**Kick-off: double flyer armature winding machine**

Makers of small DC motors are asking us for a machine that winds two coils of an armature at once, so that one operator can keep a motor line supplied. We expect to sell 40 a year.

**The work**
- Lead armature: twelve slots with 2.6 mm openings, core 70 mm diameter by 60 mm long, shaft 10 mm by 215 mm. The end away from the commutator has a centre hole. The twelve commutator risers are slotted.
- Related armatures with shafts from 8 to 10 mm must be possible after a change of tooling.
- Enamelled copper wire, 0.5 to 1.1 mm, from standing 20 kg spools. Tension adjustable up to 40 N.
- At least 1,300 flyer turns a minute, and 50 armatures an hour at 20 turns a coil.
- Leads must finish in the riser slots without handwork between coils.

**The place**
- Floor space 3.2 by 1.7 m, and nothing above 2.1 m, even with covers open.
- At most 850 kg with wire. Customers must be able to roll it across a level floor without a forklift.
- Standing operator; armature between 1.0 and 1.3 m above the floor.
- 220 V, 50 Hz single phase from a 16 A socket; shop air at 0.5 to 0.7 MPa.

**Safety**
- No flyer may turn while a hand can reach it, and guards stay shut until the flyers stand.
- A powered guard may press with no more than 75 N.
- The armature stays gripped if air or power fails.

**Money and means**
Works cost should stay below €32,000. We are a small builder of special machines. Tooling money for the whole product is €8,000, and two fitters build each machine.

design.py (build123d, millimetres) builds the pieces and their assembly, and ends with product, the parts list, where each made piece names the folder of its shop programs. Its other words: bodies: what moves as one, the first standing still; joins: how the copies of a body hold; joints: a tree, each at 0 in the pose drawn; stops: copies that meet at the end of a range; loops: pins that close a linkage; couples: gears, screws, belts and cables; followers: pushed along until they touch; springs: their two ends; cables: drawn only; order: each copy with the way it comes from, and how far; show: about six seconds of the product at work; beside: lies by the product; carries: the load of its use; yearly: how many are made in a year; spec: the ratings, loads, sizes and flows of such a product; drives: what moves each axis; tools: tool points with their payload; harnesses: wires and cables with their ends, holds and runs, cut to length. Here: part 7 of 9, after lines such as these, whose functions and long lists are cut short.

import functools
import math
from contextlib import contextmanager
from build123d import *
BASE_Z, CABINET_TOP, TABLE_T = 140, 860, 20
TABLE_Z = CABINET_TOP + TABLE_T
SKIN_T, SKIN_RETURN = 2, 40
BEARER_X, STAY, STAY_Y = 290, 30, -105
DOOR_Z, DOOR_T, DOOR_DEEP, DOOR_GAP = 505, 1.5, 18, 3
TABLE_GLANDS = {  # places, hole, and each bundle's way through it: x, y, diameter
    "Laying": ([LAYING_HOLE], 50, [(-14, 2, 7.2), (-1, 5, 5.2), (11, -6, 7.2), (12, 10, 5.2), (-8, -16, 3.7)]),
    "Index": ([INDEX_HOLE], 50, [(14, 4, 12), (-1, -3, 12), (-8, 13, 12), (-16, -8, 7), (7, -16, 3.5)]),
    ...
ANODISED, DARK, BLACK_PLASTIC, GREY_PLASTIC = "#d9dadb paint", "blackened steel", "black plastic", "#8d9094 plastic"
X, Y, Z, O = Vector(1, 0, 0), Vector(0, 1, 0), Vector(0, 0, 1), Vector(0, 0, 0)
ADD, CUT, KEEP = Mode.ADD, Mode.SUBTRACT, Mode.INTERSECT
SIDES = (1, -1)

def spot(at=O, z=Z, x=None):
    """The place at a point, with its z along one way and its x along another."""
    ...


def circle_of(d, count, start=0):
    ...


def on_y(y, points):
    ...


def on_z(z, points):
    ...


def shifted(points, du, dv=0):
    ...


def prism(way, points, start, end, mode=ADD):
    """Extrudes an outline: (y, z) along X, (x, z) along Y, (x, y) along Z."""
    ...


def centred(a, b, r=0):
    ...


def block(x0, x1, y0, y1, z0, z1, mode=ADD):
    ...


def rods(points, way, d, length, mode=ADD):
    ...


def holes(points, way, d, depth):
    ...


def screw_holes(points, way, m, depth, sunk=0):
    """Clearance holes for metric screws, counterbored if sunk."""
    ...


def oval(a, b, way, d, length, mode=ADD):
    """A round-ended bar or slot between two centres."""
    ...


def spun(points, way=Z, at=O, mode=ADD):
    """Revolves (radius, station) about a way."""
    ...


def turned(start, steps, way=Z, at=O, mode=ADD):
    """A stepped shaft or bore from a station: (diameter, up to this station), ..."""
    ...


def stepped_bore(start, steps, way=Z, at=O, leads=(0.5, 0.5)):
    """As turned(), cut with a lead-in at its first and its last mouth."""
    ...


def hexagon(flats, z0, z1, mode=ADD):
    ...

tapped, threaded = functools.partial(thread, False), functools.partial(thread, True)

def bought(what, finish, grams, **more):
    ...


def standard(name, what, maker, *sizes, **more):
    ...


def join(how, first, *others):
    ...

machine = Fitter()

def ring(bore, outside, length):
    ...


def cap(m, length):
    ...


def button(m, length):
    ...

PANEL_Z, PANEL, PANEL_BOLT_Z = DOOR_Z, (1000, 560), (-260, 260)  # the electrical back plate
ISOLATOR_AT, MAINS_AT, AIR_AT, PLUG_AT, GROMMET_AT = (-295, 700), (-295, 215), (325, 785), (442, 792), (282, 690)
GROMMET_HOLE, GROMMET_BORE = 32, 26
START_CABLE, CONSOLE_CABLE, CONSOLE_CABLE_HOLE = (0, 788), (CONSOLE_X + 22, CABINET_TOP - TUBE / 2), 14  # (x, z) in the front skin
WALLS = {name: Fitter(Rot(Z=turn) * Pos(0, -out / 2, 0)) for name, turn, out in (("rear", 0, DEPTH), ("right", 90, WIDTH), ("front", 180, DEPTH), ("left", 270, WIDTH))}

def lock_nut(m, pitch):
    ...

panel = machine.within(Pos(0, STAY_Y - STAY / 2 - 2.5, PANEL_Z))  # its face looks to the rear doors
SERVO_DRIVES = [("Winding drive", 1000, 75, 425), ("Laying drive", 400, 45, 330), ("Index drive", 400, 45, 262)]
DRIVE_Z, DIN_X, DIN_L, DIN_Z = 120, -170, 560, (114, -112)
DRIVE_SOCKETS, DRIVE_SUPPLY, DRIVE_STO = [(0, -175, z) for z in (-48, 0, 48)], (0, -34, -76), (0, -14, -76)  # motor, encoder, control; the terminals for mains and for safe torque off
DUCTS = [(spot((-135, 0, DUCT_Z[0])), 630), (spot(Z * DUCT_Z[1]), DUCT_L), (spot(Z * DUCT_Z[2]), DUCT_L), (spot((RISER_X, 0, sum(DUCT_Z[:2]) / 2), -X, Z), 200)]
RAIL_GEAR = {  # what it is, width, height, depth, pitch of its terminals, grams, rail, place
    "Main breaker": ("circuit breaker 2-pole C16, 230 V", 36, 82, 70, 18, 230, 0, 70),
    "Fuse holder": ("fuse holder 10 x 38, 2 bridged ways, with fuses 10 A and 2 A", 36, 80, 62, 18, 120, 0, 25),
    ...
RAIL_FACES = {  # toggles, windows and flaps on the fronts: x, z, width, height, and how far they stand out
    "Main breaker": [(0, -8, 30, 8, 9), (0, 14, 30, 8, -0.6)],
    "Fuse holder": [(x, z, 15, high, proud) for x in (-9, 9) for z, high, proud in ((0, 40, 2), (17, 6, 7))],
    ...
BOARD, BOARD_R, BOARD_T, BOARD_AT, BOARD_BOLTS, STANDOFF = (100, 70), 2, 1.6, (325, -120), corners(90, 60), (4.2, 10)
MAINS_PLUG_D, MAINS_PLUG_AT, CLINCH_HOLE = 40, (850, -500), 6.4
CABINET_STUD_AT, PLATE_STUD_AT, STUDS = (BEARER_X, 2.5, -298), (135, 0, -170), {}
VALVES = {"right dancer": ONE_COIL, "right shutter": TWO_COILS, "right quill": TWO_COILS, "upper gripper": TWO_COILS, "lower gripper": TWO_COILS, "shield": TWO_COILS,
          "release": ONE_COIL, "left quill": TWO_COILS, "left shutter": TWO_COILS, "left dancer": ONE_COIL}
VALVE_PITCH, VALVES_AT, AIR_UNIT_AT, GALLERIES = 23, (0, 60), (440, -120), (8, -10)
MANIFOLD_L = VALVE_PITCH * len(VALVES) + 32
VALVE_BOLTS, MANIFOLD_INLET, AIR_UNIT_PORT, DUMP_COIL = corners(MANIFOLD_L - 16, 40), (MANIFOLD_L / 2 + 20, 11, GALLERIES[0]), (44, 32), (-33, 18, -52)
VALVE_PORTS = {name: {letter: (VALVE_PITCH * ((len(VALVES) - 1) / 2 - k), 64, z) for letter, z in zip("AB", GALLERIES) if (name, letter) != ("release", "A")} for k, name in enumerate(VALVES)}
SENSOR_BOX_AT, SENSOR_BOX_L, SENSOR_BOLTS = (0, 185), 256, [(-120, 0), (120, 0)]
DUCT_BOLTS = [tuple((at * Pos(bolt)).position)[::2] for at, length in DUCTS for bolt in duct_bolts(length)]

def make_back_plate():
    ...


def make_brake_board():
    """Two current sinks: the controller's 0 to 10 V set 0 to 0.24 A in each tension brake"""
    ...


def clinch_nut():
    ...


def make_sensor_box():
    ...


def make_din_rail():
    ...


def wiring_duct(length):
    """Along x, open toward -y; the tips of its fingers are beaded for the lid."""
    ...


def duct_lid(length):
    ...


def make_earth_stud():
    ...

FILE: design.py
@bought("adhesive cable tie mount 20 x 20", BLACK_PLASTIC, 1, material="PA6")
def make_tie_mount():
    """The cable lies along x."""
    with BuildPart() as part:
        prism(Z, centred(20, 20, 2), 0, 1.5)
        block(-5, 5, -3, 3, 0, 5)
        block(-2.5, 2.5, -3, 3, 1.5, 3.5, CUT)
    return part.part


def rail_device(name):
    _, wide, high, deep, pitch, *_ = RAIL_GEAR[name]
    ways = int(wide / pitch)
    with BuildPart() as part:
        half = [(-3, high / 2), (12 - deep, high / 2), (12 - deep, high / 2 - 14), (-deep, high / 2 - 14)]
        prism(X, half + [(u, -v) for u, v in reversed(half)], -wide / 2, wide / 2)
        prism(X, [(-3, -18), (-6.5, -16.8), (-6.5, -17.5), (-7.5, -17.5), (-7.5, 17.5), (-6.5, 17.5), (-6.5, 16.8), (-3, 18)], -wide / 2, wide / 2, CUT)
        with Locations(spot(Y * (12 - deep), -Y)), GridLocations(pitch, high - 14, ways, 2):
            Box(min(pitch - 1.4, 7), 6, 6, mode=CUT)
        if name not in RAIL_FACES:
            with Locations(Y * -deep), GridLocations(pitch, 0, ways - 1, 1):
                Box(0.6, 2, high, mode=CUT)
        for x, z, across, up, proud in RAIL_FACES.get(name, ()):
            block(x - across / 2, x + across / 2, -deep - proud, (3 if proud > 0 else 0) - deep, z - up / 2, z + up / 2, ADD if proud > 0 else CUT)
    return part.part


def servo_drive(wide):
    """Cooling fins on its left side, display above the sockets and keys between the upper two."""
    with BuildPart() as part:
        block(-wide / 2, wide / 2, -4, 0, -92, 92)
        block(-wide / 2, wide / 2, -165, -4, -76, 76)
        with Locations((-wide / 2, -100, 0)), GridLocations(0, 10, 1, 10):
            Box(0.6 * wide, 7, 152, mode=CUT)
        for (_, y, z), (dx, dz) in zip(DRIVE_SOCKETS, ((8, 20), (8, 20), (20, 8))):
            block(-dx, dx, y, -165, z - dz, z + dz)
        block(-18, 18, -165, -164, 61, 72, CUT)
        rods([(x, -165, 30) for x in (-12, -4, 4, 12)], -Y, 5, 1.5)
        screw_holes([Z * s * 85 for s in SIDES], -Y, 5, 4)
    return part.part


@bought("valve manifold 24 V in two supply zones: four 5/3 closed-centre (quills, shutters), three 5/2 double-solenoid (grippers, shield), two 5/2 (dancers) "
        "and one 3/2 normally shut (release) solenoid valves, two single (dancers) and two double (shutters) regulator plates, silencers and push-in fittings", "aluminium", 2200)
def make_valve_manifold():
    """The regulator plates set the dancers' pull, and hold each shutter's closing force to 70 N and its opening force to 69 N."""
    with BuildPart() as part:
        block(-MANIFOLD_L / 2, MANIFOLD_L / 2, 0, 22, -30, 30)
        with Locations((0, 37, 15)), GridLocations(VALVE_PITCH, 0, len(VALVES), 1):
            Box(20, 30, 100)
        rods(ports := [at for pair in VALVE_PORTS.values() for at in pair.values()], -Y, 11, 12)
        holes(ports, -Y, 4, ports[0][1] - MANIFOLD_INLET[1])
        for s, z in zip(SIDES, GALLERIES):  # from the inlet, and to the silencer
            rods(end := [(s * MANIFOLD_INLET[0], MANIFOLD_INLET[1], z)], X * -s, 15, 20)
            holes(end, X * -s, 6, MANIFOLD_L)
        screw_holes(on_y(0, VALVE_BOLTS), Y, 5, 22)
    return part.part


@bought("filter regulator G1/4 with gauge and 24 V soft-start and dump valve, 0.5 to 0.7 MPa", GREY_PLASTIC, 620)
def make_air_service_unit():
    with BuildPart() as part:
        block(-45, 45, 0, 3, -12, 12)
        block(-26, 26, 3, 58, -22, 22)
        turned(-110, [(12, -95), (40, 0), (34, 70)], Z, Y * 32)
        rods([Y * 58], Y, 42, 22)
        prism(Z, [(u + DUMP_COIL[0], v + DUMP_COIL[1], r) for u, v, r in centred(22, 22, 3)], DUMP_COIL[2], -12)
        rods([(*AIR_UNIT_PORT, 0)], -X, 15, 2 * AIR_UNIT_PORT[0])
        holes([(*AIR_UNIT_PORT, 0)], -X, 6, 2 * AIR_UNIT_PORT[0])
        screw_holes([X * s * 36 for s in SIDES], Y, 5, 3)
    return part.part


@bought("main isolator 2-pole 25 A, lockable, for a 22 hole", "#d3202c plastic", 130, threads=threaded(22, [O], -Z, 45, 1))
def make_isolator():
    with BuildPart() as part:
        turned(-45, [(22, 0)])
        prism(Z, centred(64, 64, 6), 0, 6)
        turned(6, [(52, 20)])
        oval(X * -22, X * 22, Z, 12, 36)
    return part.part


@bought("cable gland M20", BLACK_PLASTIC, 14, threads=threaded(20, [O], -Z, 10, 1.5))
def make_mains_gland():
    with BuildPart() as part:
        turned(-10, [(20, 0), (22, 24)])
        hexagon(24, 0, 6)
        holes([Z * -10], Z, 10.5, 34)
    return part.part


@bought("mains plug 230 V 16 A with earth, CEE 7/7, rubber", "black rubber", 70)
def make_mains_plug():
    with BuildPart() as part:
        spun([(0, 0), (7, 0), (9, 22), (MAINS_PLUG_D / 2, 40, 8), (MAINS_PLUG_D / 2, 58), (18, 58), (18, 76, 1), (0, 76)])
        rods(on_z(76, circle_of(19, 2)), Z, 4.8, 19)
    return part.part


@bought("bulkhead push-in fitting 8", "steel", 25, threads=threaded(14, [O], -Z, 22, 1))
def make_air_inlet():
    with BuildPart() as part:
        turned(-22, [(14, 0), (15, 18)])
        hexagon(19, 0, 6)
        turned(-22, [(8, -5), (6, 0), (8, 18)], mode=CUT)  # push-in 8
    return part.part


@bought("blanking plug 16", BLACK_PLASTIC, 2, material="PA6")
def make_blanking_plug():
    with BuildPart() as part:
        spun([(0, 0), (7, 0), (7, -7), (7.6, -7), (8.35, -SKIN_T), (7.95, -SKIN_T), (7.95, 0), (10, 0), (9, 2), (0, 2.5)])
        with Locations(Z * -4), PolarLocations(7.5, 4):
            Box(4, 2, 8, mode=CUT)
    return part.part


@bought("rubber grommet for a 32 hole, bore 26", "black rubber", 5, material="rubber")
def make_grommet():
    r, bore = GROMMET_HOLE / 2, GROMMET_BORE / 2
    with BuildPart() as part:
        spun([(bore, -SKIN_T - 3), (r + 0.5, -SKIN_T - 3), (r + 1.5, -SKIN_T), (r, -SKIN_T), (r, 0), (r + 3, 0), (r + 3, 3, 1), (bore, 3, 1)])
    return part.part


def cable_bush(hole, bore, length, collar):
    with BuildPart() as part:
        turned(-length, [(hole + 0.06, 0), (collar, 1.5)])
        stepped_bore(-length, [(bore, 1.5)], leads=(1, 1))
    return part.part


def fit_bush(fitter, copy, at, out, *sizes, travel=60):
    """Pressed into a hole of the copy up to its collar"""
    piece = standard(f"Cable bush {sizes[0]}", "nylon cable bush for a {} hole, bore {}, {} long".format(*sizes), cable_bush, *sizes, finish=BLACK_PLASTIC, material="PA6")
    join("press", fitter.put(piece, spot(at, out), out, travel), copy)


def table_gland(hole, ways):
    with BuildPart() as part:
        turned(-TABLE_T, [(hole + 0.06, 0), (hole + 8, 2)])
        for x, y, d in ways:
            holes([(x, y, 2)], -Z, d, TABLE_T + 2)
    return part.part


def fit_table_glands():
    """They keep cut wire ends and dust out of the cabinet."""
    for name, (places, hole, ways) in TABLE_GLANDS.items():
        what = f"split cable entry grommet IP54 for a {hole} hole, pierced for {', '.join(str(d) for *_, d in ways)}"
        piece = standard(f"{name} table gland", what, table_gland, hole, ways, finish="black rubber", material="rubber")
        join("press", "Table-1", *machine.each(piece, on_z(TABLE_Z, places), Z, 25))


def weld_stud(fitter, copy, at, out, way=None):
    join("weld", stud := fitter.put(make_earth_stud, spot(at, out), way or out), copy)
    return stud


def duct_copy(k):
    length = DUCTS[k][1]
    return f"Wiring duct {length}-{[long for _, long in DUCTS[:k + 1]].count(length)}"


def shut_ducts():
    for k, (at, length) in enumerate(DUCTS):
        lid = standard(f"Duct lid {length}", f"lid for wiring duct 30, cut to {length}", duct_lid, length, finish=GREY_PLASTIC, material="PVC", flexible=True)
        join("snap", panel.put(lid, at, -Y), duct_copy(k))


def fit_electrics():
    p = panel
    with p.aside("back plate", -Y, 450):
        p.put(make_back_plate, spot(Y * 2.5, -Y))
        STUDS["plate"] = weld_stud(p, "Back plate-1", PLATE_STUD_AT, -Y)
        join("press", "Back plate-1", *p.each(standard("Clinch nut M5", "CLINCH M5", clinch_nut), [spot(at, -Y) for at in on_y(0, shifted(VALVE_BOLTS, *VALVES_AT))], -Y, 10))
        posts, standoff = shifted(BOARD_BOLTS, *BOARD_AT), standard("Standoff M3x10", "STANDOFF M3x10", ring, 3, *STANDOFF)
        join("press", "Back plate-1", *p.each(standoff, [spot(at, -Y) for at in on_y(2.5, posts)], Y, 15))
        p.put(make_brake_board, spot(*on_y(2.5 - STANDOFF[1], [BOARD_AT]), -Y), -Y)
        p.screws(cap(3, 6), on_y(2.5 - STANDOFF[1] - BOARD_T, posts), Y)
        rails = p.each(make_din_rail, [(DIN_X, 0, z) for z in DIN_Z], -Y)
        p.screws(button(4, 6), [(DIN_X + s * (DIN_L / 2 - 10), -1, z) for s in SIDES for z in DIN_Z], Y)
        for name, (what, *_, grams, rail, x) in RAIL_GEAR.items():
            join("snap", p.put(standard(name, what, rail_device, name, finish=GREY_PLASTIC, grams=grams), (x, 0, DIN_Z[rail]), -Y), rails[rail])
        for name, watts, wide, x in SERVO_DRIVES:
            p.put(standard(name, f"servo drive 220 V {watts} W with safe torque off and braking resistor, {name.lower()}", servo_drive, wide, finish=BLACK_PLASTIC, grams=22 * wide), (x, 0, DRIVE_Z), -Y)
            p.screws(cap(5, 12), [(x, -4, DRIVE_Z + s * 85) for s in SIDES], Y)
        for at, length in DUCTS:
            p.put(standard(f"Wiring duct {length}", f"slotted wiring duct 30 x 50, cut to {length}", wiring_duct, length, finish=GREY_PLASTIC, material="PVC"), at, -Y)
        p.screws(button(4, 6), on_y(-2, DUCT_BOLTS), Y)
        p.put(make_valve_manifold, (VALVES_AT[0], 2.5, VALVES_AT[1]), Y)
        p.screws(cap(5, 30), on_y(24.5, shifted(VALVE_BOLTS, *VALVES_AT)), -Y)
        p.put(make_sensor_box, *on_y(2.5, [SENSOR_BOX_AT]), Y)
        p.screws(cap(4, 12), on_y(8.5, shifted(SENSOR_BOLTS, *SENSOR_BOX_AT)), -Y)
        p.put(make_air_service_unit, (AIR_UNIT_AT[0], 2.5, AIR_UNIT_AT[1]), Y)
        p.screws(cap(5, 12), on_y(5.5, shifted([(-36, 0), (36, 0)], *AIR_UNIT_AT)), -Y)
    p.screws(cap(6, 16), [(s * BEARER_X, 0, z) for s in SIDES for z in PANEL_BOLT_Z], Y)
    for wall, piece, (x, z), size in (("left", make_isolator, (-ISOLATOR_AT[0], ISOLATOR_AT[1]), (22, 1)), ("right", make_mains_gland, MAINS_AT, (20, 1.5)), ("right", make_air_inlet, AIR_AT, (14, 1))):
        WALLS[wall].put(piece, spot((x, 0, z), -Y), -Y)
        WALLS[wall].put(lock_nut(*size), spot((x, SKIN_T, z), Y), [Y * 46, Vector(-x, 0, DOOR_Z - z)])
    join("snap", WALLS["front"].put(make_blanking_plug, spot((-PLUG_AT[0], 0, PLUG_AT[1]), -Y), -Y), "Front skin-1")
    for wall, s, (x, z) in (("front", -1, START_CABLE), ("right", 1, GROMMET_AT), ("left", -1, GROMMET_AT)):
        WALLS[wall].put(make_grommet, spot((s * x, 0, z), -Y), -Y)


# ======================================================================================================================
# Air hoses and wiring
# ======================================================================================================================
HARNESSES, CABINET_FITTED = [], "Grommet-3"
